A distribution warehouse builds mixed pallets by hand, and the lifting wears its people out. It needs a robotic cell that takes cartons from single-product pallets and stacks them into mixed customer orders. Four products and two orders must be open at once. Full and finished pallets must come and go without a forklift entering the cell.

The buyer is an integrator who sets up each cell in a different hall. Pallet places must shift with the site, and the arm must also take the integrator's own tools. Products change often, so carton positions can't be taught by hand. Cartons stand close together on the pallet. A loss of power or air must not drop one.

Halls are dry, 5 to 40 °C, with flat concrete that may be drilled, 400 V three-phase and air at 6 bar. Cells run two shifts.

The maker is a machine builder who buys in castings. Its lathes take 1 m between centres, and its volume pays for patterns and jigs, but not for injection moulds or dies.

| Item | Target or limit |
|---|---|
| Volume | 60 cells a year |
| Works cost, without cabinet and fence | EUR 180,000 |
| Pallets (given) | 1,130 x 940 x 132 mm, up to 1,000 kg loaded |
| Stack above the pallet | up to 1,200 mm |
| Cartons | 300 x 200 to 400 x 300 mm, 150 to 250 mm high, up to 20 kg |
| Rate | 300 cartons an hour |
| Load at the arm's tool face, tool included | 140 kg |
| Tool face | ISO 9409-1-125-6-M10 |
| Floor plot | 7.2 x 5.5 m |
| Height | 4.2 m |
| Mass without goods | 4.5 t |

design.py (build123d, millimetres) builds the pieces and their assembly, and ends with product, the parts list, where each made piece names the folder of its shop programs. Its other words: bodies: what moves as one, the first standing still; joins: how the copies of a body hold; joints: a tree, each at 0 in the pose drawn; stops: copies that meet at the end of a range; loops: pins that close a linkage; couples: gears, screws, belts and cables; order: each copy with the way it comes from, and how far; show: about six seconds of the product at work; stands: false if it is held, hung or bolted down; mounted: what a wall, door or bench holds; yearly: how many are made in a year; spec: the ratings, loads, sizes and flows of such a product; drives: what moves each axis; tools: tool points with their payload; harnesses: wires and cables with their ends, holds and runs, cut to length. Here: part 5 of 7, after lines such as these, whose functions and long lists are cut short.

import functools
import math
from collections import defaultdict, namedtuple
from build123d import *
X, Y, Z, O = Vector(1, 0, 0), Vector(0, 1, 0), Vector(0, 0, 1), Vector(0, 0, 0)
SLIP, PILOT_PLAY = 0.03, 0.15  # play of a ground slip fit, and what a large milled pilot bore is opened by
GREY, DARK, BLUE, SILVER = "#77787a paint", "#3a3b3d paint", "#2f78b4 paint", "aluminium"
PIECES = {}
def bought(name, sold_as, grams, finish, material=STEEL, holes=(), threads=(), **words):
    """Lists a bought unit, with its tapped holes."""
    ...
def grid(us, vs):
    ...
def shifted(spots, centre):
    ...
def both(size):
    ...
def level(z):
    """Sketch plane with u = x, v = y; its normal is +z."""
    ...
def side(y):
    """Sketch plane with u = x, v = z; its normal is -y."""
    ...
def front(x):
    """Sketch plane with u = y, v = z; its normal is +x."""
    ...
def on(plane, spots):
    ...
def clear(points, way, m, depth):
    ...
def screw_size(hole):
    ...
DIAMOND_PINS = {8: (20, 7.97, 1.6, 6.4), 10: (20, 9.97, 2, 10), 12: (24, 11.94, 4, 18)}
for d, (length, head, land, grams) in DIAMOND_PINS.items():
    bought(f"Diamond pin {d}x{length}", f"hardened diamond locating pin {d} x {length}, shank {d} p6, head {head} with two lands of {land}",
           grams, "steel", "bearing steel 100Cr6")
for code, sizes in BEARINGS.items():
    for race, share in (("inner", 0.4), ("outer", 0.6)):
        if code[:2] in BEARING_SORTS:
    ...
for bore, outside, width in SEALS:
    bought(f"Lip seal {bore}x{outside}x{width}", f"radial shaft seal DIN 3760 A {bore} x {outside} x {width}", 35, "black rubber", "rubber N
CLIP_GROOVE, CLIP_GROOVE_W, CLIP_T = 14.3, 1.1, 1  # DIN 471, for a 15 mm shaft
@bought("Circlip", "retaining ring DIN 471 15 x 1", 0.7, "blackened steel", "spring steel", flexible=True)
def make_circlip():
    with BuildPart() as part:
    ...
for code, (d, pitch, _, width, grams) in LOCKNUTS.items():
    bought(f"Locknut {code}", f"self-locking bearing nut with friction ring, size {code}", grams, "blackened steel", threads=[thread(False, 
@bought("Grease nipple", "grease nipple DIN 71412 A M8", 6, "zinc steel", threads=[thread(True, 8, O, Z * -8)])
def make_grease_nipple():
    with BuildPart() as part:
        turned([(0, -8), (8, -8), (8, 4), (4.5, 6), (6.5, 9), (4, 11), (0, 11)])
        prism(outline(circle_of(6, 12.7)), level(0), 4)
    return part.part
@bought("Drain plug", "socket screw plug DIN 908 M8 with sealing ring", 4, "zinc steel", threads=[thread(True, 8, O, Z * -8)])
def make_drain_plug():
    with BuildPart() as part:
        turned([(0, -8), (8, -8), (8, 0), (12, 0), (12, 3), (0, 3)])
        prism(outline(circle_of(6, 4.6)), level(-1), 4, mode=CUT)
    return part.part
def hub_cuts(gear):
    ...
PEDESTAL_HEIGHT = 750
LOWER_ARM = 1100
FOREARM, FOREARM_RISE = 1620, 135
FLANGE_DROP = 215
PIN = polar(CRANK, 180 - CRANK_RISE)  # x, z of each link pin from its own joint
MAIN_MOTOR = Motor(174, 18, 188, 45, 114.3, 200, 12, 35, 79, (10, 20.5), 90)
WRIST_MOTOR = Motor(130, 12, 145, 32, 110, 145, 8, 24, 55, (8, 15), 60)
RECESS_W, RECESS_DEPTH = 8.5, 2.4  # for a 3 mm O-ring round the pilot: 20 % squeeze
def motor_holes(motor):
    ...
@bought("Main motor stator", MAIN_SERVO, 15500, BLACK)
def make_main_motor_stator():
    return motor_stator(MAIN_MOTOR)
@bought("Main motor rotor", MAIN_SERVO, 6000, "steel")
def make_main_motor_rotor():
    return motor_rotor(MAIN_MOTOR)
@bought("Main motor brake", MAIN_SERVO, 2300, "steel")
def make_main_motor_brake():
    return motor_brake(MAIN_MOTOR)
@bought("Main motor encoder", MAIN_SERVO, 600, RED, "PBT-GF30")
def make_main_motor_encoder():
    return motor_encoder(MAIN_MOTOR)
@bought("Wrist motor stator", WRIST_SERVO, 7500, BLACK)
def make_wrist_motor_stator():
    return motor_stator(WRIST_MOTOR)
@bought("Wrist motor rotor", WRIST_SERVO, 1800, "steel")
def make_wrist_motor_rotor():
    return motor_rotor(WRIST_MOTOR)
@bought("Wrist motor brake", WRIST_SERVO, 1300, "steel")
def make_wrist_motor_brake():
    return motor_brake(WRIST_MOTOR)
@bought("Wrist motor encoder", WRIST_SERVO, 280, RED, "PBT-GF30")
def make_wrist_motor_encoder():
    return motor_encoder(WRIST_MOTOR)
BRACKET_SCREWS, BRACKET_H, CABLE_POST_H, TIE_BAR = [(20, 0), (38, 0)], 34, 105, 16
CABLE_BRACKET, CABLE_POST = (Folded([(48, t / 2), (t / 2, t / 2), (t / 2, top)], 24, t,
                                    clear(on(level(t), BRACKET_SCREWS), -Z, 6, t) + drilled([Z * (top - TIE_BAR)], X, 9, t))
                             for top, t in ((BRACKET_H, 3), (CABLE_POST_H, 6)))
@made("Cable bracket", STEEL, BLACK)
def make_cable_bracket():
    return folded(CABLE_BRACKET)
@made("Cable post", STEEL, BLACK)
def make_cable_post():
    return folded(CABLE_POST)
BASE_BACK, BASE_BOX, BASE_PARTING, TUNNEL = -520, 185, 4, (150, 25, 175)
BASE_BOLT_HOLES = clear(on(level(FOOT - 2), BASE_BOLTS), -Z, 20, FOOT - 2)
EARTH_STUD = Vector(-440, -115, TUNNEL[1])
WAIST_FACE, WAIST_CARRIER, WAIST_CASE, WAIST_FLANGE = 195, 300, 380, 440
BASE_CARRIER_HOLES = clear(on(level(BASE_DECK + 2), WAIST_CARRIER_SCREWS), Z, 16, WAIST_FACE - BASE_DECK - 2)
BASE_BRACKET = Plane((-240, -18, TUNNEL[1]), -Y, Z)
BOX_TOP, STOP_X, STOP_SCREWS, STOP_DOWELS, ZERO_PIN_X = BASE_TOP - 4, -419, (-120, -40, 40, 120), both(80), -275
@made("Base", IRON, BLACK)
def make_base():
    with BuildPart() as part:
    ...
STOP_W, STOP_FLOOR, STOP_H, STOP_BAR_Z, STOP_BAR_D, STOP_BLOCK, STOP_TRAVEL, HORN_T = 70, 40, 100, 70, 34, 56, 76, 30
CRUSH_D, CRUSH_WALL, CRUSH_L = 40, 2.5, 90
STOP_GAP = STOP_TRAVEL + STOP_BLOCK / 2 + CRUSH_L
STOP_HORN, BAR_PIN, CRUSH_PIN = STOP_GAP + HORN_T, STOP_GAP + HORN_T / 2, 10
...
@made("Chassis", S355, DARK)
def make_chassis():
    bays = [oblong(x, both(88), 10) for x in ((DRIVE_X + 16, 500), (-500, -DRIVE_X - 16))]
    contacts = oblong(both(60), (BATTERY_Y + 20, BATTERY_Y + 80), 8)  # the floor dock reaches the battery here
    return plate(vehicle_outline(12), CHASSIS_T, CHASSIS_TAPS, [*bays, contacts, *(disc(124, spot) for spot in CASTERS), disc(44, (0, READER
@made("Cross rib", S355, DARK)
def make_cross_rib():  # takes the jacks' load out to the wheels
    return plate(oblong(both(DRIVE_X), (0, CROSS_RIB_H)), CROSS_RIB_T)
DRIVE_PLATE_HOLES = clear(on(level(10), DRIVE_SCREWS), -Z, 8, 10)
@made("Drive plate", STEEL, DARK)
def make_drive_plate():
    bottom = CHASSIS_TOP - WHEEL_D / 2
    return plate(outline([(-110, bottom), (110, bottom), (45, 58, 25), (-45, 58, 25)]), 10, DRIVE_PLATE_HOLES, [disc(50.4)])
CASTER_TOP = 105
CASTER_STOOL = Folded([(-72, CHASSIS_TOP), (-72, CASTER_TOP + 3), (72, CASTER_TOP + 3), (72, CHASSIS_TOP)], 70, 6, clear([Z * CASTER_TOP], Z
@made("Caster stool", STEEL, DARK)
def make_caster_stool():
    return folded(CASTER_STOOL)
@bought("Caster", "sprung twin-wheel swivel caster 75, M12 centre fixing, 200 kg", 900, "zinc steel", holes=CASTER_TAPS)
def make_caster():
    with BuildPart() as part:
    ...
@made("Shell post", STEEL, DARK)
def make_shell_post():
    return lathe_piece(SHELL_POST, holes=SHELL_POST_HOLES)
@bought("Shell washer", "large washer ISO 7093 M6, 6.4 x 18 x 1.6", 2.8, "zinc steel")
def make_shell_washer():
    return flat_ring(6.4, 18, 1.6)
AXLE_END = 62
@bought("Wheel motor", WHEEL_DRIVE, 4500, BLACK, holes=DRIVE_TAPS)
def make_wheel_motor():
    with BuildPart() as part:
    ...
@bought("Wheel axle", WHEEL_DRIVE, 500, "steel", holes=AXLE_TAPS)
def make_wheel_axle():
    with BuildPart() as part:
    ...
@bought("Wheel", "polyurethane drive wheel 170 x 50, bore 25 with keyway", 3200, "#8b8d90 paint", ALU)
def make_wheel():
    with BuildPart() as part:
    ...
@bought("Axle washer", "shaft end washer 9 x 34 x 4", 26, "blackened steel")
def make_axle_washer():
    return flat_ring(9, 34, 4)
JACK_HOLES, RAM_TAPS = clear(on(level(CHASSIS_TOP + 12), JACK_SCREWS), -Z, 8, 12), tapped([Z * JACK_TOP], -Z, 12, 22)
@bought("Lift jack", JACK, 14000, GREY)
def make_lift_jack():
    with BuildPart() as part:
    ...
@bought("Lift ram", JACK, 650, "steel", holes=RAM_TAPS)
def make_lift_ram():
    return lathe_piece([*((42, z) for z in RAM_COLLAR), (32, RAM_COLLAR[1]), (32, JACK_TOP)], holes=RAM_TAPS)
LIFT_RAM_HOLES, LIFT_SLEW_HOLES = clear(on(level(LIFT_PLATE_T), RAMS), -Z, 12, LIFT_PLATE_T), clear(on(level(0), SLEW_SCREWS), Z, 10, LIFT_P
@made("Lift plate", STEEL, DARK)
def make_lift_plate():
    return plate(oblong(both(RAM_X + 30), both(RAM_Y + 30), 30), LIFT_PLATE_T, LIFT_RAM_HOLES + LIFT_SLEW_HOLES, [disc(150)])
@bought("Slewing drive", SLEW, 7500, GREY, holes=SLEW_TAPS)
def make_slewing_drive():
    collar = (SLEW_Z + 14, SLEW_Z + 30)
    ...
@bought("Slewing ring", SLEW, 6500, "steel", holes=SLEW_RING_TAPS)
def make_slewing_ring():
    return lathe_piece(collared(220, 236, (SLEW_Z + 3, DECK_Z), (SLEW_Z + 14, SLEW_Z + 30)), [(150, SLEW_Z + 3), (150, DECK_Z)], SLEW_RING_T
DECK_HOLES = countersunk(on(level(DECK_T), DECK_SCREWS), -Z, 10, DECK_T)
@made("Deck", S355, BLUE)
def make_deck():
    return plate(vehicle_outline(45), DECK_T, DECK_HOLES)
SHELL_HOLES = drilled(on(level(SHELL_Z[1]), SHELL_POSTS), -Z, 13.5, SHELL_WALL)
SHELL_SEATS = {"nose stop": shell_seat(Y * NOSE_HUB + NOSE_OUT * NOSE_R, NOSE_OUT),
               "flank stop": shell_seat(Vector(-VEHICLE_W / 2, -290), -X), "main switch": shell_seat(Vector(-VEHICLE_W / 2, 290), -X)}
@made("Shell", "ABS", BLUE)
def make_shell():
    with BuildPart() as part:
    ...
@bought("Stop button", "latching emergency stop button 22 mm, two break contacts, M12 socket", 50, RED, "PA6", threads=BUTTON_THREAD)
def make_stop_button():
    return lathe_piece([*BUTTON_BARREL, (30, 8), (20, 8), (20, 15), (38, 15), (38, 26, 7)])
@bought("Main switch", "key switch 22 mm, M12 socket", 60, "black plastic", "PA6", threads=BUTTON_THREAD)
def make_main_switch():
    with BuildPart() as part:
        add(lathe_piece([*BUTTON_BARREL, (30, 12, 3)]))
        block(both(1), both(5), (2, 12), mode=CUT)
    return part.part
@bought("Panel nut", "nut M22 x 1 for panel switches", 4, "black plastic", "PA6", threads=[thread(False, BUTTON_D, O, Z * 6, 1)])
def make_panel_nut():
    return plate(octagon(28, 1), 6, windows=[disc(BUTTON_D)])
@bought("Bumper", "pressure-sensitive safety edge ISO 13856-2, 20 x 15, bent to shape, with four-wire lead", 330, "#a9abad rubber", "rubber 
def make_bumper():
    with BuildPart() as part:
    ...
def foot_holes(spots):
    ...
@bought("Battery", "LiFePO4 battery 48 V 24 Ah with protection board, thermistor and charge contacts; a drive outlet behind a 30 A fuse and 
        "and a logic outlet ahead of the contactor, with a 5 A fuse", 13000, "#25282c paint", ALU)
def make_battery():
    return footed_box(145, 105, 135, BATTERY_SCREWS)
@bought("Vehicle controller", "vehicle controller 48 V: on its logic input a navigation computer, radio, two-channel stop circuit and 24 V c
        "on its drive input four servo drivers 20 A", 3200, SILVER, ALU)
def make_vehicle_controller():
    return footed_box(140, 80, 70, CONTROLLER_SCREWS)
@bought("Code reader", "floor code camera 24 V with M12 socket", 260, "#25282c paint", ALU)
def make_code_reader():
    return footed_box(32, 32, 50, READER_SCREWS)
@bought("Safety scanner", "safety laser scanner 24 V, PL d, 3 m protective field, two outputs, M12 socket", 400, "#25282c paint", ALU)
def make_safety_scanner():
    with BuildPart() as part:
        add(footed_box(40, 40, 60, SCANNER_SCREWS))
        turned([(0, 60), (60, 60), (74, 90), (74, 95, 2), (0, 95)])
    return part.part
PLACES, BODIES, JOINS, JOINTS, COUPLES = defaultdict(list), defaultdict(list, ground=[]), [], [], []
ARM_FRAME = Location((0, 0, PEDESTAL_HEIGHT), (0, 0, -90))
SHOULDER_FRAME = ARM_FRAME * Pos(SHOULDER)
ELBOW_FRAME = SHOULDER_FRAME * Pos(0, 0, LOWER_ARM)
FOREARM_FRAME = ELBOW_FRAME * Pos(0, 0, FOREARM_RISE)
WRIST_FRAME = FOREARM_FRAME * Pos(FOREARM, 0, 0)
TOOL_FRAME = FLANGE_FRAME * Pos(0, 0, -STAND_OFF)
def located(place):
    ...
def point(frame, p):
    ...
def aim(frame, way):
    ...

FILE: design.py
class Bench:
    """A sub-assembly: its steps in order. Places and ways are given in its frame; copies go to its body unless told otherwise."""

    def __init__(self, name, frame, body):
        self.name, self.frame, self.body, self.steps = name, frame, body, []

    def aside(self, name, place=O, body=None):
        return Bench(name, self.frame * located(place), body or self.body)

    def at(self, frame, body):
        """The same sub-assembly, seen from another frame."""
        view = Bench(self.name, frame, body)
        view.steps = self.steps
        return view

    def copy(self, piece, place=O, body=None):
        PLACES[piece].append(self.frame * located(place))
        BODIES[body or self.body].append(name := f"{piece}-{len(PLACES[piece])}")
        return name

    def step(self, names, *moves):
        """moves lead from the place outward."""
        step = {"put": names}
        if len(moves) > 1:
            step["path"] = [list(aim(self.frame, move)) for move in moves]
        elif moves:
            step |= {"from": list(aim(self.frame, moves[0].normalized())), "travel": moves[0].length}
        self.steps.append(step)
        return names

    def put(self, piece, place=O, *moves, body=None, **joins):
        """One copy; joins name the copies that it is pressed, welded or glued to, or rests on."""
        name, = self.step([self.copy(piece, place, body)], *moves)
        JOINS.extend([name, other, how] for how, others in joins.items() for other in ([others] if isinstance(others, str) else others))
        return name

    def unit(self, parts, *moves):
        """The parts (piece, place, body) of one bought unit."""
        return self.step([self.copy(*part) for part in parts], *moves)

    def fit(self, group, *moves):
        self.steps.append({"group": group.name, "steps": group.steps})
        self.step([f"@{group.name}"], *moves)

    def screw_in(self, piece, points, way, travel, body=None, then=()):
        return self.step([self.copy(piece, Plane(p, z_dir=-way), body) for p in points], way * -travel, *then)

    def screws(self, length, holes, place=O, body=None, head="Screw", then=(), finish="blackened steel"):
        size, standard = f"M{screw_size(holes[0])}x{length}", {"Screw": "ISO4762", "Button screw": "ISO7380", "Sunk screw": "ISO10642"}[head]
        PIECES[piece := f"{head} {size}"] = {"bought": f"{standard} {size}", "finish": finish}
        return self.screw_in(piece, [point(place, h.at) for h in holes], aim(place, holes[0].way), length + 2, body, then)

    def dowel(self, d, length, at, way, *moves, **words):
        PIECES.setdefault(piece := f"Dowel {d}x{length}", {"bought": f"ISO2338 {d}x{length}"})
        return self.put(piece, Plane(at, z_dir=way), *moves, **words)

    def diamond_pin(self, d, mouth, way, centre, move, seat):
        """Its shank is pressed into the hole at mouth. Its relief points at the centre, a spigot or dowel, so that it only sets the angle."""
        length = DIAMOND_PINS[d][0]
        self.put(f"Diamond pin {d}x{length}", Plane(mouth - way * (length / 2), centre - mouth, way), move, press=seat)

    def spring_pin(self, d, length, at, way, *moves, **words):
        bought(piece := f"Spring pin {d}x{length}", f"heavy-duty coiled spring pin ISO 8748 {d} x {length}", round(d * d * length / 216), "blackened steel", "spring steel")
        self.put(piece, Plane(at, z_dir=way), *moves, **words)

    def set_screw(self, hole, shaft, place, body):
        """Its tip bears on a shaft of that diameter."""
        PIECES[piece := f"Set screw M{hole.d}x8"] = {"bought": f"ISO4026 M{hole.d}x8", "finish": "blackened steel"}
        self.screw_in(piece, [point(place, (0, (shaft - SLIP) / 2 + 8, hole.at.Z))], aim(place, hole.way), 120, body)

    def o_ring(self, bore, cord, place, move):
        PIECES[piece := f"O ring {bore}x{cord}"] = {"bought": f"ORING {bore}x{cord}"}
        self.put(piece, place, move)

    def thin_nut(self, m, plane):
        PIECES[piece := f"Thin nut M{m}"] = {"bought": f"ISO4035 M{m}"}
        self.put(piece, plane, plane.z_dir * 30)

    def bearing(self, code, place, inner_body, outer_body, move, shaft=None, seat=None):
        rings = self.unit([(f"Bearing {code} inner", place, inner_body), (f"Bearing {code} outer", place, outer_body)], move)
        JOINS.extend([race, other, "press"] for race, other in zip(rings, (shaft, seat)) if other)
        return rings

    def joint(self, name, parent, body, at, axis, limits=None, kind="hinge", **words):
        JOINTS.append({"name": name, "type": kind, "on": parent, "moves": body, "at": list(point(self.frame, at)),
                       "axis": list(aim(self.frame, axis)), **({"range": list(limits)} if limits else {}), **words})

    def shaft(self, body, parent, plane):
        """A body that spins about a plane's normal; its joint has its name."""
        self.joint(body, parent, body, plane.origin, plane.z_dir)


def couple(follows, drive, ratio, between, **words):
    COUPLES.append({"follows": follows, "drive": drive, "ratio": ratio, "between": list(between), **words})


def meshed(gear, teeth, origin, axis, own_teeth):
    """The plane of a gear that meshes with the gear on another plane, and its turns for one of the other's."""
    if abs(axis.dot(gear.z_dir)) < 0.5:
        toward, back = axis, gear.z_dir
    else:
        apart = Vector(origin) - gear.origin
        toward = (apart - axis * apart.dot(axis)).normalized()
        back = -toward
    sense = round(gear.z_dir.cross(toward).dot(axis.cross(back)))
    lead = math.atan2(gear.x_dir.dot(gear.z_dir.cross(toward)), gear.x_dir.dot(toward)) * teeth / math.tau
    angle = sense * (lead + 0.5) * math.tau / own_teeth
    return Plane(origin, back * math.cos(angle) + axis.cross(back) * math.sin(angle), axis), sense * teeth / own_teeth


def servo(bench, name, size, seat, key_way):
    """Lays the O-ring in its seat, and returns the motor, built aside."""
    bench.o_ring(115 if size == "Main" else 110, 3, seat.offset(-RECESS_DEPTH / 2), seat.z_dir * 600)
    group = bench.aside(f"{name} motor")
    stator, rotor, *_ = group.unit([(f"{size} motor stator", seat), (f"{size} motor rotor", Plane(seat.origin, key_way, seat.z_dir), f"{name} rotor"),
                                    (f"{size} motor brake", seat), (f"{size} motor encoder", seat)])
    bench.shaft(f"{name} rotor", bench.body, seat)
    MOTORS[name] = (stator, rotor, bench.frame * seat.location)
    return group


MOTORS = {}
cell = Bench("cell", Location(), "ground")
arm = cell.at(ARM_FRAME, "ground")


def build_pedestal():
    foot = arm.put("Pedestal foot", Z * -PEDESTAL_HEIGHT)
    walls = []
    for way in (X, Y, -X, -Y):
        place = Plane(Vector(PEDESTAL_X, 0, PEDESTAL_FOOT_T - PEDESTAL_HEIGHT) + way * (PEDESTAL_BOX / 2 - PEDESTAL_WALL_T), Z.cross(way), way)
        walls.append(arm.put("Pedestal wall", place, Z * 800, weld=[foot, *walls[-1:]]))  # MAG fillet welds, here and below
    arm.put("Pedestal top", Z * -PEDESTAL_TOP_T, Z * 100, weld=walls)


def cable_bracket(bench, plane, *moves, piece="Cable bracket"):
    """Returns the copy, and the frame of the bar that its tie goes round."""
    name = bench.put(piece, plane, *(moves or [plane.z_dir * 70]))
    sheet, screw = (CABLE_BRACKET, 10) if piece == "Cable bracket" else (CABLE_POST, 14)
    bench.screws(screw, sheet.holes[:2], plane)
    return name, bench.frame * plane.offset(sheet.path[-1][1] - TIE_BAR / 2).location


def tie_mount(bench, plane):
    """Returns the copy, and the frame of its top."""
    name = bench.put("Tie mount", plane, plane.z_dir * 20)
    bench.screws(8, MOUNT_HOLE, plane, head="Button screw")
    return name, bench.frame * plane.offset(MOUNT_H).location


def grease_ports(bench, ports, travel=20):
    """A nipple in the first port, and plugs in the others."""
    for k, (at, way) in enumerate(ports):
        bench.screw_in("Drain plug" if k else "Grease nipple", [at], way, travel)


BRACKETS, TOOL_BRACKETS = {}, {}


def build_waist():
    waist = arm.aside("waist", body="turret")
    turret = waist.put("Turret")
    gearbox = waist.aside("waist reducer", Z * WAIST_FACE)
    case, carrier, sleeve = gearbox.unit([("Waist reducer case",), ("Waist reducer carrier", O, "ground"), ("Waist reducer input", O, "centre gear")])
    gearbox.o_ring(385, 3, Z * (WAIST_CASE_TOP - 1.2), Z * 80)
    wheel = gearbox.put("Centre gear", Z * CENTRE_GEAR_AT, Z * 40, body="centre gear")
    gearbox.screws(40, CENTRE_GEAR_HOLES, Z * CENTRE_GEAR_AT, "centre gear")
    waist.fit(gearbox, Z * -150)
    waist.screws(50, WAIST_CASE_HOLES, Z * WAIST_FACE)
    tube = waist.aside("cable tube", body="ground")
    pipe = tube.put("Cable tube", Z * (WAIST_FACE - 6))
    for z, out in ((0, -Z), (CABLE_TUBE_H, Z)):
        tube.put("Cable guard", Plane(Z * (WAIST_FACE - 6 + z), X, out), out * 40, press=pipe)
    tube.o_ring(102, 3, Z * (WAIST_FACE - RECESS_DEPTH / 2), Z * 260)
    waist.fit(tube, Z * -280)
    waist.put("Lip seal 80x100x10", Z * (TURRET_FLOOR - 10), Z * 600, press=turret)
    base = waist.aside("base", body="ground")
    base.put("Base")
    BRACKETS["base"] = cable_bracket(base, BASE_BRACKET, X * -300, piece="Cable post")
    base.put("Earth stud", EARTH_STUD, Z * 20, X * -120)
    waist.fit(base, Z * -60)
    waist.screws(60, BASE_CARRIER_HOLES, body="ground")
    arm.fit(waist, Z * 100)
    arm.screws(65, BASE_BOLT_HOLES)
    arm.joint("J1", "ground", "turret", Z * SKIRT_Z, Z, both(180))
    stop = arm.at(ARM_FRAME * Pos(STOP_X, 0, BOX_TOP), "ground")
    for y in STOP_DOWELS:
        stop.dowel(16, 40, (0, y, -20), Z, Z * 250, press="Base-1")
    frame = stop.put("Stop frame", STOP_FRAME_PLANE, Z * 250)
    stop.screws(45, STOP_FRAME_HOLES, STOP_FRAME_PLANE)
    stop.put("Stop block", STOP_FRAME_PLANE, Z * 250, body="waist stop")
    tubes = [stop.put("Crush tube", Plane((0, hand * STOP_GAP, STOP_BAR_Z), X, Y * -hand), Z * 250) for hand in (-1, 1)]
    bar = stop.put("Stop bar", Plane(Z * STOP_BAR_Z, X, Y), Y * 560)
    stop.spring_pin(10, STOP_W, (-STOP_W / 2, BAR_PIN, STOP_BAR_Z), X, X * -180, press=[frame, bar])
    for tube, y in zip(tubes, both(STOP_GAP - CRUSH_PIN)):
        stop.spring_pin(6, CRUSH_D, (-CRUSH_D / 2, y, STOP_BAR_Z), X, X * -180, press=[tube, bar])
    stop.joint("waist stop", "ground", "waist stop", Z * STOP_BAR_Z, Y, both(STOP_TRAVEL), "slide")

    top = arm.at(ARM_FRAME, "turret")
    for pad in STOP_PADS:
        top.put("Stop pad", pad, pad.z_dir * 30, Z * 500)
    grease_ports(top, grid(TURRET_NIPPLES, [-Z]), 600)
    BRACKETS["turret"] = cable_bracket(top, TURRET_BRACKET, Z * 600, piece="Cable post")
    plane, ratio = meshed(level(0), CENTRE_GEAR.teeth, WAIST_MOTOR_SEAT.origin, Z, WAIST_PINION.teeth)
    motor = servo(top, "J1", "Main", WAIST_MOTOR_SEAT, plane.x_dir)
    pinion = motor.put("Waist pinion", plane, Z * -80, body="J1 rotor")
    motor.set_screw(*hub_cuts(WAIST_PINION), MAIN_MOTOR.shaft, plane, "J1 rotor")
    top.fit(motor, Z * 600)
    top.screws(40, motor_holes(MAIN_MOTOR), WAIST_MOTOR_SEAT)
    top.shaft("centre gear", "turret", level(WAIST_FACE + 110))
    couple("centre gear", "J1", -35, (sleeve, carrier), unit=True)
    couple("J1 rotor", "centre gear", ratio, (pinion, wheel))


def shoulder_drive(name, hand, body):
    """Reducer, motor plate and motor on one cheek."""
    cheek = arm.at(SHOULDER_FRAME * Plane(Y * hand * SHOULDER_FACE, X, Y * hand).location, "turret")
    _, carrier = cheek.unit([(f"{name} reducer case",), (f"{name} reducer carrier", O, body)], Z * 200)
    face = CHEEK_OUT - SHOULDER_FACE
    cheek.screws(120, SHOULDER_CARRIER_HOLES, body=body)
    cheek.o_ring(315, 3, Z * (face - 1.2), Z * 60)
    cheek.put("Motor plate", Z * face, Z * 60)
    cheek.screws(60, MOTOR_PLATE_HOLES, Z * face)
    grease_ports(cheek, [(p + Z * face, -Z) for p in MOTOR_PLATE_NIPPLES], 40)
    seat = Plane(Z * (face + MOTOR_PLATE_T), Y * hand, Z)
    motor = servo(cheek, name, "Main", seat, X)
    gear = motor.put(f"{name} reducer input", O, Z * -80, body=f"{name} rotor")
    motor.set_screw(*INPUT_GRUB, MAIN_MOTOR.shaft, O, f"{name} rotor")
    cheek.fit(motor, Z * 160)
    cheek.screws(35, motor_holes(MAIN_MOTOR), seat)
    couple(f"{name} rotor", name, hand * SHOULDER_RATIOS[name], (gear, carrier), unit=True)


def link_pin(bench, piece):
    """The nut clamps sleeve, cones and spacer against the pin's shoulder."""
    face = Plane(PIN_AT, X, Y)
    bench.put(piece, face, Y * 160)
    bench.screws(14, LINK_PIN_HOLES, face)
    bench.put("Pin sleeve", face.offset(-135), Y * -60)
    bench.put("Locknut KM8", Plane(face.offset(-135).origin, X, -Y), Y * -20)


def hub_dowel(bench, hub, hand):
    bench.dowel(16, 40, *on(side(hand * (SHOULDER_FACE - 20)), [HUB_DOWEL]), Y * hand, Y * hand * 100, press=hub)


def build_shoulder():
    lower, crank = arm.at(SHOULDER_FRAME, "lower arm"), arm.at(SHOULDER_FRAME, "crank")
    casting = lower.aside("lower arm")
    hub_dowel(casting, casting.put("Lower arm"), -1)
    casting.put("Stop pad", FOLD_PAD, FOLD_PAD.z_dir * 30, X * -200)
    BRACKETS["hub"] = cable_bracket(casting, ARM_BRACKETS[0], Y * 300)
    BRACKETS["fork"] = cable_bracket(casting, ARM_BRACKETS[1], Y * 10, Z * 300)
    lower.fit(casting, Z * 450)
    shoulder_drive("J2", -1, "lower arm")
    casting = crank.aside("crank")
    hub_dowel(casting, casting.put("Crank"), 1)
    crank.fit(casting, Vector(-60, 0, 100), X * -700)
    shoulder_drive("J3", 1, "crank")
    # The two ranges are linked: the controller keeps J3 between 51 degrees under J2, which is the reach of 2850 mm, and 43 over it.
    lower.joint("J2", "turret", "lower arm", Y * -SHOULDER_FACE, Y, (-55, 100), after={"J3": 17.5})
    crank.joint("J3", "turret", "crank", Y * SHOULDER_FACE, Y, (-12, 100), after={"J2": 44})


def pinned(bench, piece, shaft, plane, at, move, hand=1):
    """A gear on a 15 mm shaft, with its cross pin, which is driven in from that hand."""
    gear = bench.put(piece, plane, move)
    bench.spring_pin(4, 28, plane.offset(at).origin - plane.x_dir * 14, plane.x_dir, plane.x_dir * 70 * hand, press=[gear, shaft])
    return gear


def spindle(bench, body, plane, shaft="Spindle", turns_on=None):
    """A shaft with its roller bearing, built aside. Returns the group, the shaft and the bearing's outer ring."""
    group = bench.aside(body, body=body)
    rod = group.put(shaft, plane)
    _, race = group.bearing("NJ202", plane.offset(MITRE_BACK), body, bench.body, plane.z_dir * -40, rod)
    bench.shaft(body, turns_on or bench.body, plane.offset(MITRE_BACK + 14))
    return group, rod, race


def mitre_gear(group, shaft, plane):
    """It goes on after the sleeve or quill, which is pressed home with the roller bearing's outer ring on the anvil."""
    return pinned(group, "Mitre gear", shaft, plane, MITRE_PIN, plane.z_dir * -30)


def cartridge(bench, body, plane, seat, gear, piece="Spindle sleeve", sizes=SLEEVE, turns_on=None, hand=1, travel=100):
    """A spindle in its sleeve, shimmed and screwed in. A gear comes with it, a pinion goes on over the screws. Returns mitre and spur gear."""
    (group, rod, race), way = spindle(bench, body, plane, turns_on=turns_on), plane.z_dir
    sleeve = group.put(piece, seat, way * 100, body=bench.body, press=race)
    group.bearing("6202", plane.offset(SLEEVE_END - 11), body, bench.body, way * 100, rod, sleeve)
    if sizes is TRUNNION:
        group.bearing("61815", side(GEAR_FLOOR + 10), bench.body, turns_on, way * 60, sleeve)
    mitre = mitre_gear(group, rod, plane)
    group.put("Sleeve shim", seat.offset(sizes.seat), way * -60, body=bench.body)
    spur = gear == "Transfer gear" and pinned(group, gear, rod, plane.offset(SPUR_AT), SPUR_PIN, way * 40)
    bench.fit(group, way * travel)
    bench.screws(sizes.screw, flange_holes(sizes), seat, then=[way * travel])
    return mitre, spur or pinned(bench.at(bench.frame, body), gear, rod, plane.offset(SPUR_AT), SPUR_PIN, way * travel, hand)


def steady(group, shaft, plane):
    """Circlip, bush with its two bearings and its O-ring, circlip: all run on from the roll shaft's rear end."""
    move = plane.z_dir * 1200
    bush = group.aside(f"steady {len(PLACES['Steady bush']) + 1}", plane, "pitch tube")
    carrier = bush.put("Steady bush")
    for z, out in ((0, -Z), (STEADY_L - 5, Z)):
        bush.bearing("6802", Z * z, "roll shaft", "pitch tube", out * 20, shaft, carrier)
    bush.o_ring(25.5, 2.5, Z * (STEADY_L / 2), Z * 20)
    group.put("Circlip", plane.offset(-CLIP_GROOVE_W), move, snap=shaft)
    group.fit(bush, move)
    group.put("Circlip", plane.offset(STEADY_L + CLIP_GROOVE_W - CLIP_T), move, snap=shaft)


def tube_gear(bench, piece, plane, move):
    gear = bench.put(piece, plane, move, body="pitch tube")
    for hand in (-1, 1):
        way = plane.x_dir * hand
        bench.spring_pin(6, 12, plane.offset(7).origin + way * 15, way, way * 120, body="pitch tube", press=[gear, "Pitch tube-1"])
    return gear


def locating_pins(bench, face, spots, move, flange):
    """A dowel centres each end of the forearm, and a diamond pin clocks it."""
    dowel, diamond = on(face, spots)
    bench.dowel(8, 20, dowel - face.z_dir * 10, face.z_dir, move, press=flange)
    bench.diamond_pin(8, diamond, -face.z_dir, dowel, move, flange)


def build_forearm():
    """Wrist, forearm and elbow housing with both wrist drives, as one group."""
    unit = Bench("forearm", WRIST_FRAME, "forearm")
    hand = unit.at(WRIST_FRAME, "wrist")
    elbow = unit.at(ELBOW_FRAME, "forearm")
    to_elbow = Vector(FOREARM, 0, FOREARM_RISE)
    big, small = TRANSFER_GEAR.teeth, TRANSFER_PINION.teeth

    # each gear's phase follows from its neighbour's
    pitch_seat, pitch_in = (Plane(Y * NECK_Y[1], way, Y) for way in (X, CASE_SEAT.x_dir))
    idle, idle_ratio = meshed(pitch_in, big, (IDLER[0], OFFSET_Y + SPUR_AT + SPUR_BAND[0], IDLER[1]), Y, IDLER_GEAR.teeth)
    corner, corner_ratio = CORNER_PLANE, -IDLER_GEAR.teeth / small  # its pin lies along the train, where a punch reaches it
    offset, offset_ratio = meshed(corner, MITRE_TEETH, CORNER, -X, MITRE_TEETH)
    outer, outer_ratio = meshed(offset, small, O, -X, TUBE_GEAR.teeth)
    cross = Plane(O, CROSS_PLANE.x_dir.rotate(Axis.Y, 90 / big), -Y)  # a quarter tooth, which brings the holes of both gears over their screws
    inner, inner_ratio = meshed(cross, MITRE_TEETH, O, -X, MITRE_TEETH)
    drop, cross_ratio = meshed(cross, big, Z * -ROLL_DROP, -Y, big)
    roll_in, drop_ratio = meshed(drop, MITRE_TEETH, drop.origin, -Z, MITRE_TEETH)

    base = unit.put("Wrist base")
    for ports in (WRIST_PORTS[:2], WRIST_PORTS[2:]):
        grease_ports(unit, ports, 200)
    group, roll_shaft, race = spindle(unit, "roll shaft", inner, "Roll shaft")
    group.put("Quill spacer", inner, X * -1800, body="forearm")
    _, second = group.bearing("6202", inner.offset(SLEEVE_END - 11), "roll shaft", "forearm", X * -1800, roll_shaft)
    quill = group.put("Roll quill", QUILL_PLANE, X * -1800, body="forearm", press=[race, second])
    inner_mitre = mitre_gear(group, roll_shaft, inner)
    group.put("Quill shim", QUILL_PLANE.offset(QUILL.seat), X * 220, body="forearm")
    for at in STEADIES:
        steady(group, roll_shaft, inner.offset(at))
    unit.fit(group, X * -240)
    unit.screws(QUILL.screw, flange_holes(QUILL), QUILL_PLANE, then=[X * -1600])
    group = unit.aside("pitch tube", body="pitch tube")
    tube = group.put("Pitch tube", outer)
    front_gear = tube_gear(group, "Tube gear", Plane(X * -TUBE_GEAR_AT, outer.x_dir, X), X * 60)
    group.bearing("6908", outer.offset(TUBE_SPAN[0]), "pitch tube", "forearm", X * 30, tube)
    unit.fit(group, X * -1600)
    offset_mitre, offset_pinion = cartridge(unit, "offset spindle", offset, OFFSET_PLANE, "Transfer pinion", hand=-1, travel=1700)

    group = hand.aside("wrist housing")
    group.put("Wrist housing")
    grease_ports(group, HOUSING_PORTS, 90)
    hand.fit(group, Z * -240)
    cross_mitre, cross_gear = cartridge(unit, "cross spindle", cross, CROSS_PLANE, "Transfer gear", "Trunnion sleeve", TRUNNION, "wrist")
    drop_mitre, drop_gear = cartridge(hand, "drop spindle", drop, DROP_PLANE, "Transfer gear")
    hand.put("Roll cover", side(GEAR_SIDE), Y * -20)
    hand.screws(16, ROLL_COVER_HOLES, side(GEAR_SIDE), head="Button screw")
    hand.screw_in("Grease nipple", [point(side(GEAR_SIDE), ROLL_COVER_TAPS[0].at)], Y, 20)
    hand.put("Swivel stay", side(GEAR_SIDE - COVER_T), Y * -20)
    hand.screws(10, STAY_HOLES, side(GEAR_SIDE - COVER_T), head="Button screw")
    BRACKETS["wrist"] = cable_bracket(hand.at(WRIST_FRAME * side(GEAR_SIDE).location, "wrist"), ROLL_COVER_BRACKET)

    for p in on(side(NECK_Y[1]), PITCH_DOWELS):
        unit.diamond_pin(12, p, Y, Y * NECK_Y[1], Y * 90, base)
    _, carrier, pitch_input = unit.unit([("Pitch reducer case", pitch_seat, "wrist"), ("Pitch reducer carrier", pitch_seat),
                                         ("Pitch reducer input", pitch_in, "pitch input")], Y * 90)
    hand.screws(30, PITCH_REDUCER_HOLES, pitch_seat)
    seat = CASE_SEAT
    case = unit.put("Pitch gear case", seat, Y * 50)
    unit.put("Clamp ring", seat.offset(RING_SEAT), Y * 50)
    unit.screws(80, CLAMP_RING_HOLES, seat.offset(RING_SEAT))
    input_gear = pinned(unit.at(WRIST_FRAME, "pitch input"), "Transfer gear", pitch_input, pitch_in.offset(PITCH_GEAR_AT), SPUR_PIN, Y * 40)
    corner_mitre, corner_pinion = cartridge(unit, "corner spindle", corner, CORNER_PLANE, "Transfer pinion", sizes=SLEEVE._replace(screw=20))
    stud = unit.put("Idler stud", Plane((IDLER[0], CASE_Y + CASE_FLOOR, IDLER[1]), X, Y), Y * 50, press=case)
    group = unit.aside("idler", body="idler")
    idler = group.put("Idler gear", idle)
    group.bearing("6002", Plane((IDLER[0], CASE_Y + CASE_FLOOR + IDLER_SHOULDER, IDLER[1]), X, Y), "forearm", "idler", Y * 20, stud, idler)
    unit.fit(group, Y * 30)
    unit.put("Pitch cover", seat.offset(CASE_T), Y * 20)
    for holes in (PITCH_COVER_HOLES, IDLER_COVER_HOLE):
        unit.screws(16, holes, seat.offset(CASE_T), head="Button screw")
    grease_ports(unit, [(point(seat.offset(CASE_T), hole.at), -Y) for hole in PITCH_COVER_TAPS])

    group = hand.aside("roll reducer", body="roll input")
    _, roll_carrier, roll_input = group.unit([("Roll reducer case", Z * ROLL_FACE, "wrist"), ("Roll reducer carrier", Z * ROLL_FACE, "tool"),
                                              ("Roll reducer input", Plane(Z * ROLL_FACE, roll_in.x_dir, Z))])
    input_mitre = pinned(group, "Mitre gear", roll_input, roll_in, MITRE_PIN, Z * 30)
    hand.fit(group, Z * -80)
    hand.screws(25, ROLL_REDUCER_HOLES, Z * ROLL_FACE)
    hand.put("Tool flange", Z * -FLANGE_DROP, Z * -30, body="tool")
    hand.screws(20, TOOL_FLANGE_HOLES, Z * -FLANGE_DROP, "tool")

    locating_pins(unit, front(WRIST_BACK), WRIST_DOWELS, X * -1600, base)
    group = unit.aside("forearm tube", X * -FOREARM)
    forearm = group.put("Forearm")
    group.put("Lip seal 40x50x7", Plane(X * BULKHEAD[1], Y, -X), X * 90, press=forearm)
    grease_ports(group, FOREARM_PORTS, 60)
    unit.fit(group, X * -1600)
    for upper, way_out in ((True, Z), (False, -Z)):
        unit.screws(35, [hole for hole in WRIST_BASE_HOLES if (hole.at.Z > 1) == upper], then=[way_out * 300])
    locating_pins(unit.at(FOREARM_FRAME, "forearm"), front(ELBOW_FACE), FOREARM_DOWELS, X * -260, forearm)
    group = unit.aside("bearing carrier", outer.offset(FOREARM - ELBOW_FACE))
    cup = group.put("Bearing carrier")
    group.bearing("6908", O, "pitch tube", "forearm", Z * -30, tube, cup)
    unit.fit(group, X * -230)
    unit.bearing("6908", outer.offset(FOREARM - ELBOW_FACE + CARRIER_LENGTH - 12), "pitch tube", "forearm", X * -90, tube, cup)
    unit.bearing("6002", outer.offset(TUBE_SPAN[1] - 9), "roll shaft", "pitch tube", X * -60, roll_shaft, tube)
    pitch_wheel = tube_gear(unit, "Pitch wheel", outer.offset(PITCH_WHEEL_AT), X * -80)
    roll_wheel = pinned(unit.at(WRIST_FRAME, "roll shaft"), "Roll wheel", roll_shaft, inner.offset(ROLL_WHEEL_AT), 7, X * -40)
    elbow.put("Elbow housing", O, X * -230)
    for hand in (-1, 1):
        elbow.screws(35, [hole for hole in FOREARM_HOLES if hole.at.Y * hand > 0], Z * FOREARM_RISE, then=[X * 40, Y * hand * 200])
    grease_ports(elbow, ELBOW_PORTS, 120)
    for name, motor_seat_plane, shaft, body, wheel, x, way in (("J4", PITCH_MOTOR_SEAT, outer, "pitch tube", pitch_wheel, -70, -X),
                                                               ("J5", ROLL_MOTOR_SEAT, inner, "roll shaft", roll_wheel, -120, X)):
        origin = Vector(x, motor_seat_plane.origin.Y, motor_seat_plane.origin.Z)
        plane, ratio = meshed(Plane(to_elbow, shaft.x_dir, shaft.z_dir), ROLL_WHEEL.teeth, origin, way, MOTOR_PINION.teeth)
        motor = servo(elbow, name, "Wrist", motor_seat_plane, plane.x_dir)
        pinion = motor.put("Motor pinion", plane, X * 60, body=f"{name} rotor")
        motor.set_screw(*hub_cuts(MOTOR_PINION), WRIST_MOTOR.shaft, plane, f"{name} rotor")
        elbow.fit(motor, X * -8, Vector(0, origin.Y, origin.Z - FOREARM_RISE).normalized() * 6, X * -300)  # J4's pinion goes round the roll wheel
        elbow.screws(25, motor_holes(WRIST_MOTOR), motor_seat_plane)
        couple(f"{name} rotor", body, ratio * way.dot(motor_seat_plane.z_dir), (pinion, wheel))
    BRACKETS["elbow"] = cable_bracket(elbow, ELBOW_BRACKET)
    for k, plane in enumerate(FOREARM_BRACKETS):
        BRACKETS[f"forearm {k + 1}"] = cable_bracket(unit.at(FOREARM_FRAME, "forearm"), plane)
    outlet = unit.at(FOREARM_FRAME * OUTLET_SEAT.location, "forearm")
    outlet.put("Outlet bracket", O, Z * 120)
    outlet.screws(10, OUTLET_BRACKET.holes[:2])
    for piece, nut, seat in (("Tool coupler", "Coupler nut", OUTLET_COUPLER), ("Air coupling", "Thin nut M16", OUTLET_AIR)):
        outlet.put(piece, seat, X * 40, Z * 120)
        outlet.put(nut, Plane(seat.offset(-OUTLET_T).origin, Y, -X), X * -30, Z * 120)

    elbow.joint("elbow", "lower arm", "forearm", O, Y)
    unit.joint("J4", "forearm", "wrist", Y * EAR_Y[1], Y, (-110, 22))
    unit.joint("J5", "wrist", "tool", Z * ROLL_FACE, Z, both(360))
    for body, parent, plane in (("pitch input", "wrist", pitch_in.offset(40)), ("idler", "forearm", idle.offset(7)),
                                ("pitch tube", "forearm", outer.offset(TUBE_SPAN[0])), ("roll input", "wrist", roll_in.offset(85))):
        unit.shaft(body, parent, plane)
    couple("pitch input", "J4", -PITCH_RATIO, (pitch_input, carrier), unit=True)
    couple("idler", "pitch input", idle_ratio * (1 - 1 / PITCH_RATIO), (idler, input_gear))
    couple("corner spindle", "idler", corner_ratio, (corner_pinion, idler))
    couple("offset spindle", "corner spindle", offset_ratio, (offset_mitre, corner_mitre))
    couple("pitch tube", "offset spindle", outer_ratio, (front_gear, offset_pinion))
    couple("roll input", "J5", -ROLL_RATIO, (roll_input, roll_carrier), unit=True)
    couple("drop spindle", "roll input", drop_ratio, (drop_mitre, input_mitre))
    couple("cross spindle", "drop spindle", cross_ratio, (cross_gear, drop_gear))
    couple("roll shaft", "cross spindle", inner_ratio, (inner_mitre, cross_mitre))
    return unit

def build_elbow():
    crank, elbow = arm.at(SHOULDER_FRAME, "crank"), arm.at(ELBOW_FRAME, "forearm")
    group = crank.aside("link", (PIN[0], LINK_Y, PIN[1]), "link")
    link = group.put("Link")
    for z, body in ((0, "crank"), (LOWER_ARM, "forearm")):
        for hand in (-1, 1):
            group.bearing("32008", Plane((0, hand * LINK_SHOULDER, z), X, Y * hand), body, "link", Y * hand * 40, seat=link)
            if hand < 0:
                group.put("Cone spacer", Plane(Z * z, X, Y), Y * 60, body=body)
            group.put("Lip seal 50x68x7", Plane((0, hand * (LINK_WIDTH / 2 - 7), z), X, Y * hand), Y * hand * 20, press=link)
    for port in LINK_PORTS:
        grease_ports(group, [port])
    crank.fit(group, X * -400)
    link_pin(crank, "Crank pin")
    crank.joint("link pin", "crank", "link", (PIN[0], LINK_Y, PIN[1]), Y)
    elbow.fit(build_forearm(), Z * 320)
    shaft = elbow.put("Elbow shaft", side(0), Y * 360)
    for hand in (-1, 1):
        out = Plane(O, X, Y * hand)
        elbow.put("Elbow spacer", out, out.z_dir * 110)
        elbow.put("Lip seal 70x88x10", Plane(Y * hand * (ELBOW_BEARING_Y - 2), X, Y * -hand), out.z_dir * 90, body="lower arm", press="Lower arm-1")
        elbow.bearing("32012", out.offset(ELBOW_BEARING_Y), "forearm", "lower arm", out.z_dir * 80, shaft, "Lower arm-1")
        elbow.put("Locknut KM12", out.offset(ELBOW_BEARING_Y + 23), out.z_dir * 50)
        elbow.put("Elbow cap", out.offset(FORK_OUT), out.z_dir * 20, body="lower arm")
        elbow.screws(12, ELBOW_CAP_HOLES, out.offset(FORK_OUT), "lower arm")
    link_pin(elbow, "Tail pin")


PANEL_PLANE = front(BASE_BACK - PANEL_T)


def panel_spot(spot):
    return Plane(on(PANEL_PLANE, [spot])[0], Y, -X)


def build_panel():
    panel = arm.aside("connector panel")
    panel.put("Connector panel", PANEL_PLANE)
    for piece, holes, spot in (*(("Panel socket", SOCKET_HOLES, spot) for spot in PANEL_SOCKETS), ("Encoder battery box", BATTERY_BOX_HOLES, PANEL_BATTERY)):
        panel.put(piece, panel_spot(spot), X * -100)
        panel.screws(12, holes, panel_spot(spot))
    panel.put("Air inlet", panel_spot(PANEL_AIR), X * -120)
    panel.thin_nut(16, Plane(panel_spot(PANEL_AIR).offset(-PANEL_T).origin, Y, X))
    arm.fit(panel, X * -60)
    arm.screws(16, PANEL_HOLES, PANEL_PLANE)


def guide(bench, rail, along, body, move, run_on):
    """A rail on that plane; its block is run on from an end, to a distance along it."""
    bench.put("Guide rail", rail, move)
    bench.screws(16, RAIL_HOLES, rail)
    bench.put("Guide block", located(rail) * Pos(along, 0, 0), run_on, body=body)


def build_mast():
    mast = Bench("mast", TOOL_FRAME, "mast")
    mast.put("Mast foot", Z * (MAST_FOOT - FOOT_T))
    race, _ = mast.bearing("6001", (SCREW_X, 0, MAST_FOOT - 8), "lift screw", "mast", Z * 20, seat="Mast foot-1")
    for y in both(MAST_Y):
        mast.put("Mast post", Plane((MAST_X, y, MAST_FOOT), Y, Z), Z * 30)
        guide(mast, Plane((MAST_X - MAST_W / 2, y, LIFT_RAIL_Z), Z, -X), LIFT_BLOCK_Z - LIFT_RAIL_Z, "fork", X * -40, Z * 640)
    mast.screws(40, FOOT_HOLES, Z * (MAST_FOOT - FOOT_T))
    drive = mast.aside("lift drive")
    motor, screw, nut = drive.unit([("Lift motor", (SCREW_X, 0, SHELF_Z)), ("Lift screw", (SCREW_X, 0, SHELF_Z), "lift screw"),
                                    ("Lift nut", (SCREW_X, 0, LIFT_BLOCK_Z), "fork")])
    JOINS.append([race, screw, "press"])
    drive.put("Motor shelf", Z * SHELF_Z, Z * 20)
    drive.screws(25, SHELF_HOLES, Z * SHELF_Z)
    mast.fit(drive, Z * 660)
    mast.put("Mast rung", front(MAST_X), X * 60)
    duct, chain_arm = mast.aside("cable duct"), Plane(Z * CHAIN_ARM_Z, X, Y)
    duct.put("Cable duct", Plane(Z * DUCT_MIDDLE, X, Y))
    duct.put("Chain arm", chain_arm, Y * 20)
    duct.screws(10, CHAIN_ARM.holes[:2], chain_arm)
    for x in CHAIN_ARM_SCREWS:
        duct.thin_nut(4, Plane((x, DUCT_Y[1] - 1, CHAIN_ARM_Z), X, -Y))
    duct.put("Duct head", front(DUCT_FACE), X * 20)
    duct.screws(10, DUCT_HEAD_HOLES, front(DUCT_FACE))
    for spot in on(front(DUCT_FACE - CABLE_DUCT.t), DUCT_HEAD_SCREWS):
        duct.thin_nut(4, Plane(spot, Y, -X))
    mast.fit(duct, Y * 100)
    for y in (-DUCT_Y[0], DUCT_Y[0] + CABLE_DUCT.t):
        mast.screws(55, clear(on(side(y), RUNG_SCREWS + SHELF_SCREWS), Y * -math.copysign(1, y), 6, MAST_W))
    fork = mast.at(TOOL_FRAME, "fork")
    fork.put("Fork back", front(FORK_X), X * -40)
    fork.put("Carton sensor", (FORK_X + PLATE_T, *SENSOR_AT), X * 120)
    fork.screws(20, FORK_BLOCK_HOLES + FORK_SENSOR_HOLES, front(FORK_X))
    fork.screws(25, FORK_NUT_HOLES, front(FORK_X))
    fork.put("Fork", Z * (FORK_Z[0] - FORK_T), Z * -40)
    fork.screws(20, TINE_HOLES, Z * (FORK_Z[0] - FORK_T))
    fork.put("Chain end", O, X * -200)
    fork.screws(12, CHAIN_END_HOLES)
    mast.put("Energy chain", O, X * -200)
    mast.screws(12, CHAIN_ARM.holes[2:], chain_arm)
    mast.put("Mast carriage", Z * MAST_TOP, Z * 20)
    mast.screws(35, CARRIAGE_POST_HOLES, Z * MAST_TOP)
    TOOL_BRACKETS["carriage"] = cable_bracket(mast.at(TOOL_FRAME * Pos(0, 0, MAST_TOP), "mast"), CARRIAGE_BRACKET, X * -80, piece="Cable post")
    mast.joint("fork lift", "mast", "fork", (SCREW_X, 0, LIFT_BLOCK_Z), Z, (0, LIFT_STROKE), "slide")
    mast.shaft("lift screw", "mast", Plane((SCREW_X, 0, SHELF_Z - 130)))
    couple("lift screw", "fork lift", -360 / LIFT_LEAD, (screw, nut), unit=True)
    return mast


def build_plenum(tray):
    group, at = tray.aside("plenum"), Vector(*PLUNGER_AT)
    plenum = group.put("Plenum")
    for piece in ("Plunger bush", "Rod seal"):
        group.put(piece, at, Z * -60, press=plenum)
    pipe = group.put("Standpipe", at, Z * 30, glue=plenum)  # epoxy
    group.put("Standpipe cap", at + Z * STANDPIPE_SPAN[1], Z * 20, glue=pipe)
    group.put("Vacuum switch", SWITCH_SEAT, Y * -30)
    group.put("Blow-off elbow", BLOW_SEAT, Y * 30)
    group.put("Ejector gasket", (*EJECTOR_AT, PLENUM_H + (GASKET_GAP - GASKET_T) / 2), Z * 400)
    group.put("Ejector", (*EJECTOR_AT, PLENUM_H + GASKET_GAP), Z * 400)
    group.screws(25, EJECTOR_HOLES, (*EJECTOR_AT, PLENUM_H + GASKET_GAP))
    return group


def sealed_screws(bench, length, mouths):
    """M8 screws that go up through the lid from the vacuum's side."""
    heads = [p - Z * BONDED_SEALS[8][2] for p in mouths]
    bench.step([bench.copy("Sealing washer M8", p) for p in heads], Z * -30)
    bench.screws(length, clear(heads, Z, 8, LID_T))


def build_pad(tray):
    pad, under = tray.at(tray.frame, "pad"), LID_Z - LID_T
    lid = pad.aside("pad lid")
    lid.put("Plunger", (*PLUNGER_AT, 0))
    lid.put("Sealing washer M20", (*PLUNGER_AT, LID_Z), Z * -30)
    lid.put("Pad lid", Z * under, Z * -30)
    lid.thin_nut(20, Plane((*PLUNGER_AT, under), X, -Z))
    tongue = lid.aside("pad tongue")
    tongue.put("Pad tongue", (*TONGUE_AT, LID_Z))
    tongue.put("Pad rail", PAD_RAIL, Y * -30)
    tongue.screws(20, PAD_RAIL_HOLES, PAD_RAIL)
    lid.fit(tongue, Z * 480)
    sealed_screws(lid, 30, on(level(under), shifted(TONGUE_SCREWS, TONGUE_AT)))
    for at in ZONE_VALVES:
        lid.put("Zone valve", (*at, LID_Z), Z * 20)
        lid.screws(12, ZONE_HOLES, (*at, LID_Z))
    TOOL_BRACKETS["lid"] = tie_mount(lid.at(tray.frame * Pos(0, 0, under), "pad"), LID_MOUNT)
    pad.fit(lid, Z * -480)  # the plunger's nut and the rod's screw are tightened with the pad drawn up, when the rail has set it in line
    sealed_screws(pad, 20, [Vector(*DROP_AT, under)])
    pad.put("Pad gasket", Z * (under - (GASKET_GAP + GASKET_T) / 2), Z * -30)
    pad.put("Suction pad", Z * PAD_Z, Z * -30)
    pad.screws(35, PAD_HOLES, Z * PAD_Z)
    pad.screw_in("Suction cup", on(level(PAD_Z), CUPS), -Z, -20)
    pad.joint("pad drop", "tool", "pad", (*PLUNGER_AT, 25), -Z, (0, DROP_STROKE), "slide")


def build_tray():
    tray = Bench("valve tray", TOOL_FRAME * Pos(0, 0, TRAY_TOP), "tool")
    tray.put("Valve tray", Z * -TRAY_T)
    tray.put("Valve terminal", (*VALVES_AT, 0), Z * 20)
    tray.screws(16, VALVE_HOLES, (*VALVES_AT, 0))
    for name, plane in TRAY_BRACKETS.items():
        TOOL_BRACKETS[name] = cable_bracket(tray, plane, piece="Cable post" if name == "tray" else "Cable bracket")
    TOOL_BRACKETS["under tray"] = tie_mount(tray.at(tray.frame * Pos(0, 0, -TRAY_T), "tool"), TRAY_MOUNT)
    posts = on(level(0), shifted(BOARD_SCREWS, BOARD_AT))
    tray.step([tray.copy("Board spacer", p) for p in posts], Z * 80)
    tray.put("Gripper board", (*BOARD_AT, SPACER), Z * 80)
    tray.screws(16, clear([p + Z * (SPACER + BOARD_T) for p in posts], -Z, 3, BOARD_T))
    tray.fit(build_plenum(tray), Z * 80)
    tray.screws(20, TRAY_PLENUM_HOLES, Z * -TRAY_T, head="Button screw")
    column, foot, packing = tray.aside("pad column"), Plane(X * COLUMN_X, Y, Z), Plane((COLUMN_X, BEAM_W / 2 + PACKING_T, 0), X, -Y)
    column.put("Pad block", Plane((COLUMN_X, TONGUE_FACE, PAD_BLOCK_Z), Z, -Y))
    column.put("Block packing", packing, Y * -20)
    column.screws(16, PACKING_SINKS, packing, head="Sunk screw")
    column.put("Pad column", foot, Y * -20)
    column.screws(55, PAD_COLUMN.holes[:2], foot)
    column.screws(25, PACKING_HOLES, packing)
    tray.fit(column, Z * 460)
    tray.screws(25, TRAY_COLUMN_HOLES, Z * -TRAY_T, head="Button screw")
    tray.put("Pad hanger", Z * PAD_COLUMN.length, Z * 160)
    tray.screws(30, HANGER_COLUMN_HOLES, Z * PAD_COLUMN.length)
    tray.unit([("Drop cylinder",), ("Drop rod", (*DROP_AT, 0), "pad")], Z * 440)
    tray.screws(20, TRAY_DROP_HOLES, Z * -TRAY_T, head="Button screw")
    build_pad(tray)
    return tray


END_SWITCHES = [plane.location for plane in REACH_SWITCHES] + [Pos(0, 0, TRAY_TOP) * plane.location for plane in DROP_SWITCHES]


def end_switches(bench, places):
    for place in places:
        bench.put("End switch", place, aim(place, Z) * 20)
        bench.screws(10, END_SWITCH_HOLE, place)


def build_gripper():
    tool = arm.at(TOOL_FRAME, "tool")
    tool.diamond_pin(10, Vector(*TOOL_DOWEL, STAND_OFF), -Z, Z * STAND_OFF, Z * -30, "Tool flange-1")
    head = tool.aside("gripper head")
    head.put("Head plate", Z * BEAM_TOP)
    for name, plane in zip(("head front", "head back"), HEAD_MOUNTS):
        TOOL_BRACKETS[name] = tie_mount(head.at(TOOL_FRAME * Pos(0, 0, BEAM_TOP), "tool"), plane)
    for y in both(BEAM_Y):
        head.put("Head beam", Plane((HEAD_X[0], y, BEAM_Z), Y, X), Z * -20)
    head.screws(20, HEAD_PLATE_HOLES, Z * BEAM_TOP, head="Button screw")
    TOOL_BRACKETS["beam"] = cable_bracket(head.at(TOOL_FRAME * Plane((HEAD_X[0], BEAM_Y, BEAM_Z), Y, X).location, "tool"), BEAM_BRACKET)
    head.put("Tool adapter", Z * -ADAPTER_T, Z * 20)
    head.unit([("Swivel rotor",), ("Swivel stator", O, "wrist")], Z * 60)
    head.screws(20, HEAD_PLATE_SWIVEL_HOLES, Z * BEAM_TOP)
    for y in both(BEAM_Y):
        guide(head, Plane((HEAD_X[1], y, BEAM_BOTTOM), -X, -Z), HEAD_X[1] - REACH_BLOCK_X, "mast", Z * -30, X * 130)
    tool.fit(head, Z * -80)
    tool.screws(65, HEAD_PLATE_TOOL_HOLES, Z * BEAM_TOP)
    tool.unit([("Reach cylinder",), ("Reach slider", O, "mast")], Z * -120)
    for piece, plane in (("Front plate", front(HEAD_X[1])), ("Back plate", Plane(X * HEAD_X[0], -Y, -X))):
        tool.put(piece, plane, plane.z_dir * 30)
        tool.screws(25, END_PLATE_HOLES, plane)
    end_switches(tool, END_SWITCHES[:2])
    tool.joint("mast reach", "tool", "mast", (REACH_BLOCK_X, 0, CARRIAGE_TOP), -X, (0, REACH_STROKE), "slide")
    tool.fit(build_mast(), Z * -60)
    tool.screws(20, CARRIAGE_BLOCK_HOLES, Z * MAST_TOP, "mast")
    tool.screws(25, CARRIAGE_SLIDER_HOLES, Z * MAST_TOP, "mast")
    tool.put("Side plate", side(CARRIAGE_Y + 4), X * -60, Y * 100, body="mast")
    tool.screws(12, SIDE_PLATE_HOLES, side(CARRIAGE_Y + 4), "mast")
    tool.fit(build_tray(), Z * -170, X * -400)
    tool.screws(35, HANGER_HOLES, Z * (BEAM_BOTTOM - HANGER_T), then=[X * -250])
    end_switches(tool, END_SWITCHES[2:])
    for seat in PORT_SEATS:
        tool.put("Slow-down valve", Pos(0, 0, TRAY_TOP) * seat.location, X * -140)
    tool.put("Board cover", (*BOARD_AT, TRAY_TOP), Z * 90, Y * -250)
    tool.screws(12, BOX_HOLES, (*BOARD_AT, TRAY_TOP))


CAMERAS, CURTAINS = [], []


def hang_camera(face, member):
    """face: on the member that carries it, at the camera's top, with x pointing away."""
    group = cell.aside(f"camera {len(CAMERAS) + 1}", face)
    CAMERAS.append((group.put("Camera", X * CAMERA_OUT), group.frame * Pos(CAMERA_OUT, 0, 0)))
    for y in CAMERA_SCREWS:
        group.put("Camera bracket", Y * y, Z * 20)
        group.screws(16, CAMERA_BRACKET.holes[:1], Y * y)
    cell.put("Cable bush", Plane(face.origin + Z * (CAMERA_PORT_Z - CAMERA_TOP), Z, face.x_dir), face.x_dir * 20, press=member)
    cell.fit(group, face.x_dir * 100)
    for y in CAMERA_SCREWS:
        cell.screws(20, CAMERA_BRACKET.holes[1:], group.frame * Pos(0, y, 0))


def gusset_plane(at, out, up):
    return Plane(at - out.cross(up) * (GUSSET_T / 2), out, out.cross(up))


def rivet_nuts(group, frame, tube, holes):
    """Set after painting."""
    bench, holes = group.at(group.frame * located(frame), group.body), [hole for hole in holes if hole.d == RIVET_NUT_D]
    if holes:
        JOINS.extend([nut, tube, "crimp"] for nut in bench.screw_in("Rivet nut", [hole.at for hole in holes], holes[0].way, 150))


def build_gantry():
    for x, (y, inward) in grid(both(POST_X), list(zip(POST_Y, (Y, -Y)))):
        frame = Plane((x, y, 0), inward.cross(Z), Z)
        number = len(PLACES["Post cap"]) + 1
        group = cell.aside(f"post foot {number}", frame)
        foot = group.put("Post foot")
        group.put("Post spigot", (SPIGOT_X, 0, POST_FOOT_T), Z * 20, weld=foot)  # from inside
        cell.fit(group, Z * 100)
        group = cell.aside(f"post {number}", frame)
        post = group.put("Wired post" if (x, y) == (POST_X, POST_Y[1]) else "Post", Z * POST_FOOT_T)
        cap = group.put("Post cap", Z * POST_TOP, Z * 20, weld=post)
        for out in (X, Y, -X, -Y):
            group.put("Post gusset", gusset_plane(Z * POST_TOP + out * (POST_W / 2), out, -Z), out * 100, weld=[post, cap])
        group.put("Tie seat", (0, POST_W / 2, TIE_Z - CAP_T), Y * 100, weld=post)
        CURTAINS.append((group.put("Light curtain", Y * (POST_W / 2), Y * 250), group.frame))
        group.screws(10, CURTAIN_HOLES, Y * (POST_W / 2))
        cell.fit(group, Z * (SPIGOT_H + 40))
        cell.screws(16, POST_SPIGOT_HOLES, frame.offset(POST_FOOT_T), head="Sunk screw", finish="zinc steel")
    for piece, tube, y in zip(("Front beam", "Rear beam"), (FRONT_BEAM, REAR_BEAM), POST_Y):
        group, start = cell.aside(piece.lower(), Y * y), Plane((-GANTRY_LENGTH / 2, 0, GANTRY_BEAM_Z), Y, X)
        beam = group.put(piece, start)
        for hand in (-1, 1):
            end = Plane((hand * GANTRY_LENGTH / 2, 0, GANTRY_BEAM_Z), Y * hand, X * hand)
            stub = group.put("Beam stub", end, X * hand * 30, weld=beam)
            group.put("Beam end", end.offset(BEAM_STUB.length), X * hand * 30, weld=stub)
            shoe = group.put("Beam shoe", (hand * POST_X, 0, POST_TOP + CAP_T), Z * -20, weld=[beam, stub])
            for out in (Y, -Y):
                group.put("Beam gusset", gusset_plane(Vector(hand * POST_X, 0, POST_TOP + 2 * CAP_T) + out * (POST_W / 2), out, Z), Z * 120, weld=[stub, shoe])
        rivet_nuts(group, start, beam, tube.holes)
        cell.fit(group, Z * 100)
        for x in both(POST_X):
            cell.screws(30, SHOE_HOLES, (x, y, POST_TOP + CAP_T))
    for x in both(POST_X):
        group = cell.aside(f"end tie {len(PLACES['End tie']) + 1}", Plane((x, POST_Y[0] + POST_W / 2 + TIE_GAP, TIE_Z + END_TIE.h / 2), -X, Y))
        tie = group.put("End tie")
        group.put("Tube plug", O, Z * -30, press=tie)
        group.put("Tube plug", Plane(Z * TIE_LENGTH, X, -Z), Z * 30, press=tie)
        cell.fit(group, X * math.copysign(200, x))
        cell.screws(20, TIE_HOLES, group.frame, then=[Z * 90])
    for x in CROSS_X[::2]:
        cell.put("Cable liner", Plane((x, POST_Y[1] - POST_W / 2, CROSS_Z), X, -Y), Y * -20, press="Rear beam-1")
    for x, camera_side in zip(CROSS_X, (1, 0, -1)):
        group = cell.aside(f"cross member {len(PLACES['Cross member']) + 1}", Plane((x, CROSS_START, CROSS_Z), -X, Y))
        member = group.put("Cross member")
        ends = [level(-CROSS_END_T), Plane(Z * (CROSS_MEMBER.length + CROSS_END_T), X, -Z)]
        for end in ends:
            group.put("Cross end", end, end.z_dir * -20, weld=member)
        rivet_nuts(group, O, member, [hole for hole in CROSS_MEMBER.holes if hole.at.X * camera_side > 0])
        cell.fit(group, Z * 150)
        for end in ends:
            cell.screws(25, CROSS_END_HOLES, group.frame * end.location)
    for x in BEAM_CAMERAS:
        hang_camera(Plane((x, POST_Y[1] - POST_W / 2, CAMERA_TOP), -Y, Z), "Rear beam-1")
    for k, out in ((0, -X), (2, X)):
        hang_camera(Plane(Vector(CROSS_X[k], CROSS_CAMERA_Y, CAMERA_TOP) + out * (CROSS_MEMBER.w / 2), out, Z), f"Cross member-{k + 1}")
    for piece, holes, x, y in (("Junction box", JUNCTION_HOLES, POST_X, POST_Y[1]), ("Reflector", FITTING_HOLE, -POST_X, POST_Y[0])):
        cell.put(piece, (x + POST_W / 2, y, FITTING_Z), X * 100)
        cell.screws(10, holes, (x + POST_W / 2, y, FITTING_Z))


DRIVES = []


def drive(joint, by, rated, peak, speed, brake=True, **words):
    DRIVES.append({"joint": joint, "by": list(by), "rated": rated, "peak": peak, "speed": speed, "brake": brake, **words})

def build_vehicle(number, spot):
    name = f"vehicle {number}"
    car = cell.aside(name, (*spot, 0), name)
    chassis = car.put("Chassis", Z * CHASSIS_Z)
    axles = {word: Plane((hand * DRIVE_X, 0, WHEEL_D / 2), Y * hand, X * hand) for word, hand in (("right", -1), ("left", 1))}
    ribs = [Plane((0, y + CROSS_RIB_T / 2, CHASSIS_TOP), X, -Y) for y in both(CROSS_RIB_Y)]
    welded = {piece: car.step([car.copy(piece, place) for place in places], Z * 200)
              for piece, places in (("Drive plate", axles.values()), ("Cross rib", ribs), ("Caster stool", on(level(0), CASTERS)),
                                    ("Shell post", on(level(CHASSIS_TOP), SHELL_POSTS)))}
    JOINS.extend([copy, chassis, "weld"] for group in welded.values() for copy in group)
    JOINS.extend([*pair, "weld"] for pair in grid(welded["Cross rib"], welded["Drive plate"]))
    car.step([car.copy("Caster", p) for p in on(level(0), CASTERS)], Z * -120)
    car.screws(20, clear(on(level(CASTER_TOP + CASTER_STOOL.t), CASTERS), -Z, 12, CASTER_STOOL.t))
    for word, axle in axles.items():
        body = f"{name} {word} wheel"
        parts = car.unit([("Wheel motor", axle), ("Wheel axle", axle, body)], axle.z_dir * -80, Z * 200)
        car.screws(20, DRIVE_PLATE_HOLES, axle)
        car.put("Wheel", axle, axle.z_dir * 80, body=body)
        car.put("Axle washer", axle.offset(AXLE_END), axle.z_dir * 40, body=body)
        car.screws(20, clear([Z * (AXLE_END + 4)], -Z, 8, 4), axle, body)
        car.shaft(body, name, axle)
        drive(body, parts, 24, 70, 900)
    lift, deck = f"{name} lift", f"{name} deck"
    jack = car.unit([("Lift jack",), *(("Lift ram", (*ram, 0), lift) for ram in RAMS)], Z * 200)
    car.screws(20, JACK_HOLES)
    for piece, (y, screws) in CHASSIS_UNITS.items():
        car.put(piece, (0, y, CHASSIS_TOP), Z * 200)
        car.screws(12, foot_holes(screws), (0, y, CHASSIS_TOP))
    for way in (Y, -Y):
        car.put("Bumper", Plane(Z * CHASSIS_Z, way.cross(Z), Z), way * 280, glue=chassis)
    table = car.aside(lift, body=lift)
    table.put("Lift plate", Z * JACK_TOP)
    slew = table.unit([("Slewing drive",), ("Slewing ring", O, deck)], Z * 30)
    table.screws(30, LIFT_SLEW_HOLES, Z * JACK_TOP, head="Button screw")
    car.fit(table, Z * 130)
    car.screws(35, LIFT_RAM_HOLES, Z * JACK_TOP, lift)
    hood = car.aside(f"{name} shell")
    hood.put("Shell")
    for word, seat in SHELL_SEATS.items():
        hood.put("Main switch" if word == "main switch" else "Stop button", seat, seat.z_dir * 60)
        bow = 0.12 if word == "nose stop" else 0  # there the nut bears on its rim
        hood.put("Panel nut", Plane(seat.offset(-SHELL_WALL - bow).origin, seat.x_dir, -seat.z_dir), seat.z_dir * -60)
    car.fit(hood, Z * 200)
    car.screw_in("Shell washer", [hole.at for hole in SHELL_HOLES], -Z, 20)
    car.screws(12, clear([hole.at + Z * 1.6 for hole in SHELL_HOLES], -Z, 6, 1.6), head="Button screw")
    car.put("Deck", Z * DECK_Z, Z * 20, body=deck)
    car.screws(30, DECK_HOLES, Z * DECK_Z, deck, "Sunk screw", finish=BLUE)
    cell.fit(car, Z * 300)
    # it rests on its wheels and steers freely over the floor
    car.joint(name, "ground", name, O, Y, VEHICLE_WAYS[number - 1], "slide", lifts_off=True, comes_out=True)
    car.joint(lift, name, lift, (*RAMS[0], JACK_TOP), Z, (0, VEHICLE_LIFT), "slide")
    car.joint(deck, lift, deck, Z * DECK_Z, Z, both(180))
    drive(lift, jack[:2], 14000, 20000, 15)
    drive(deck, slew, 150, 400, 45)
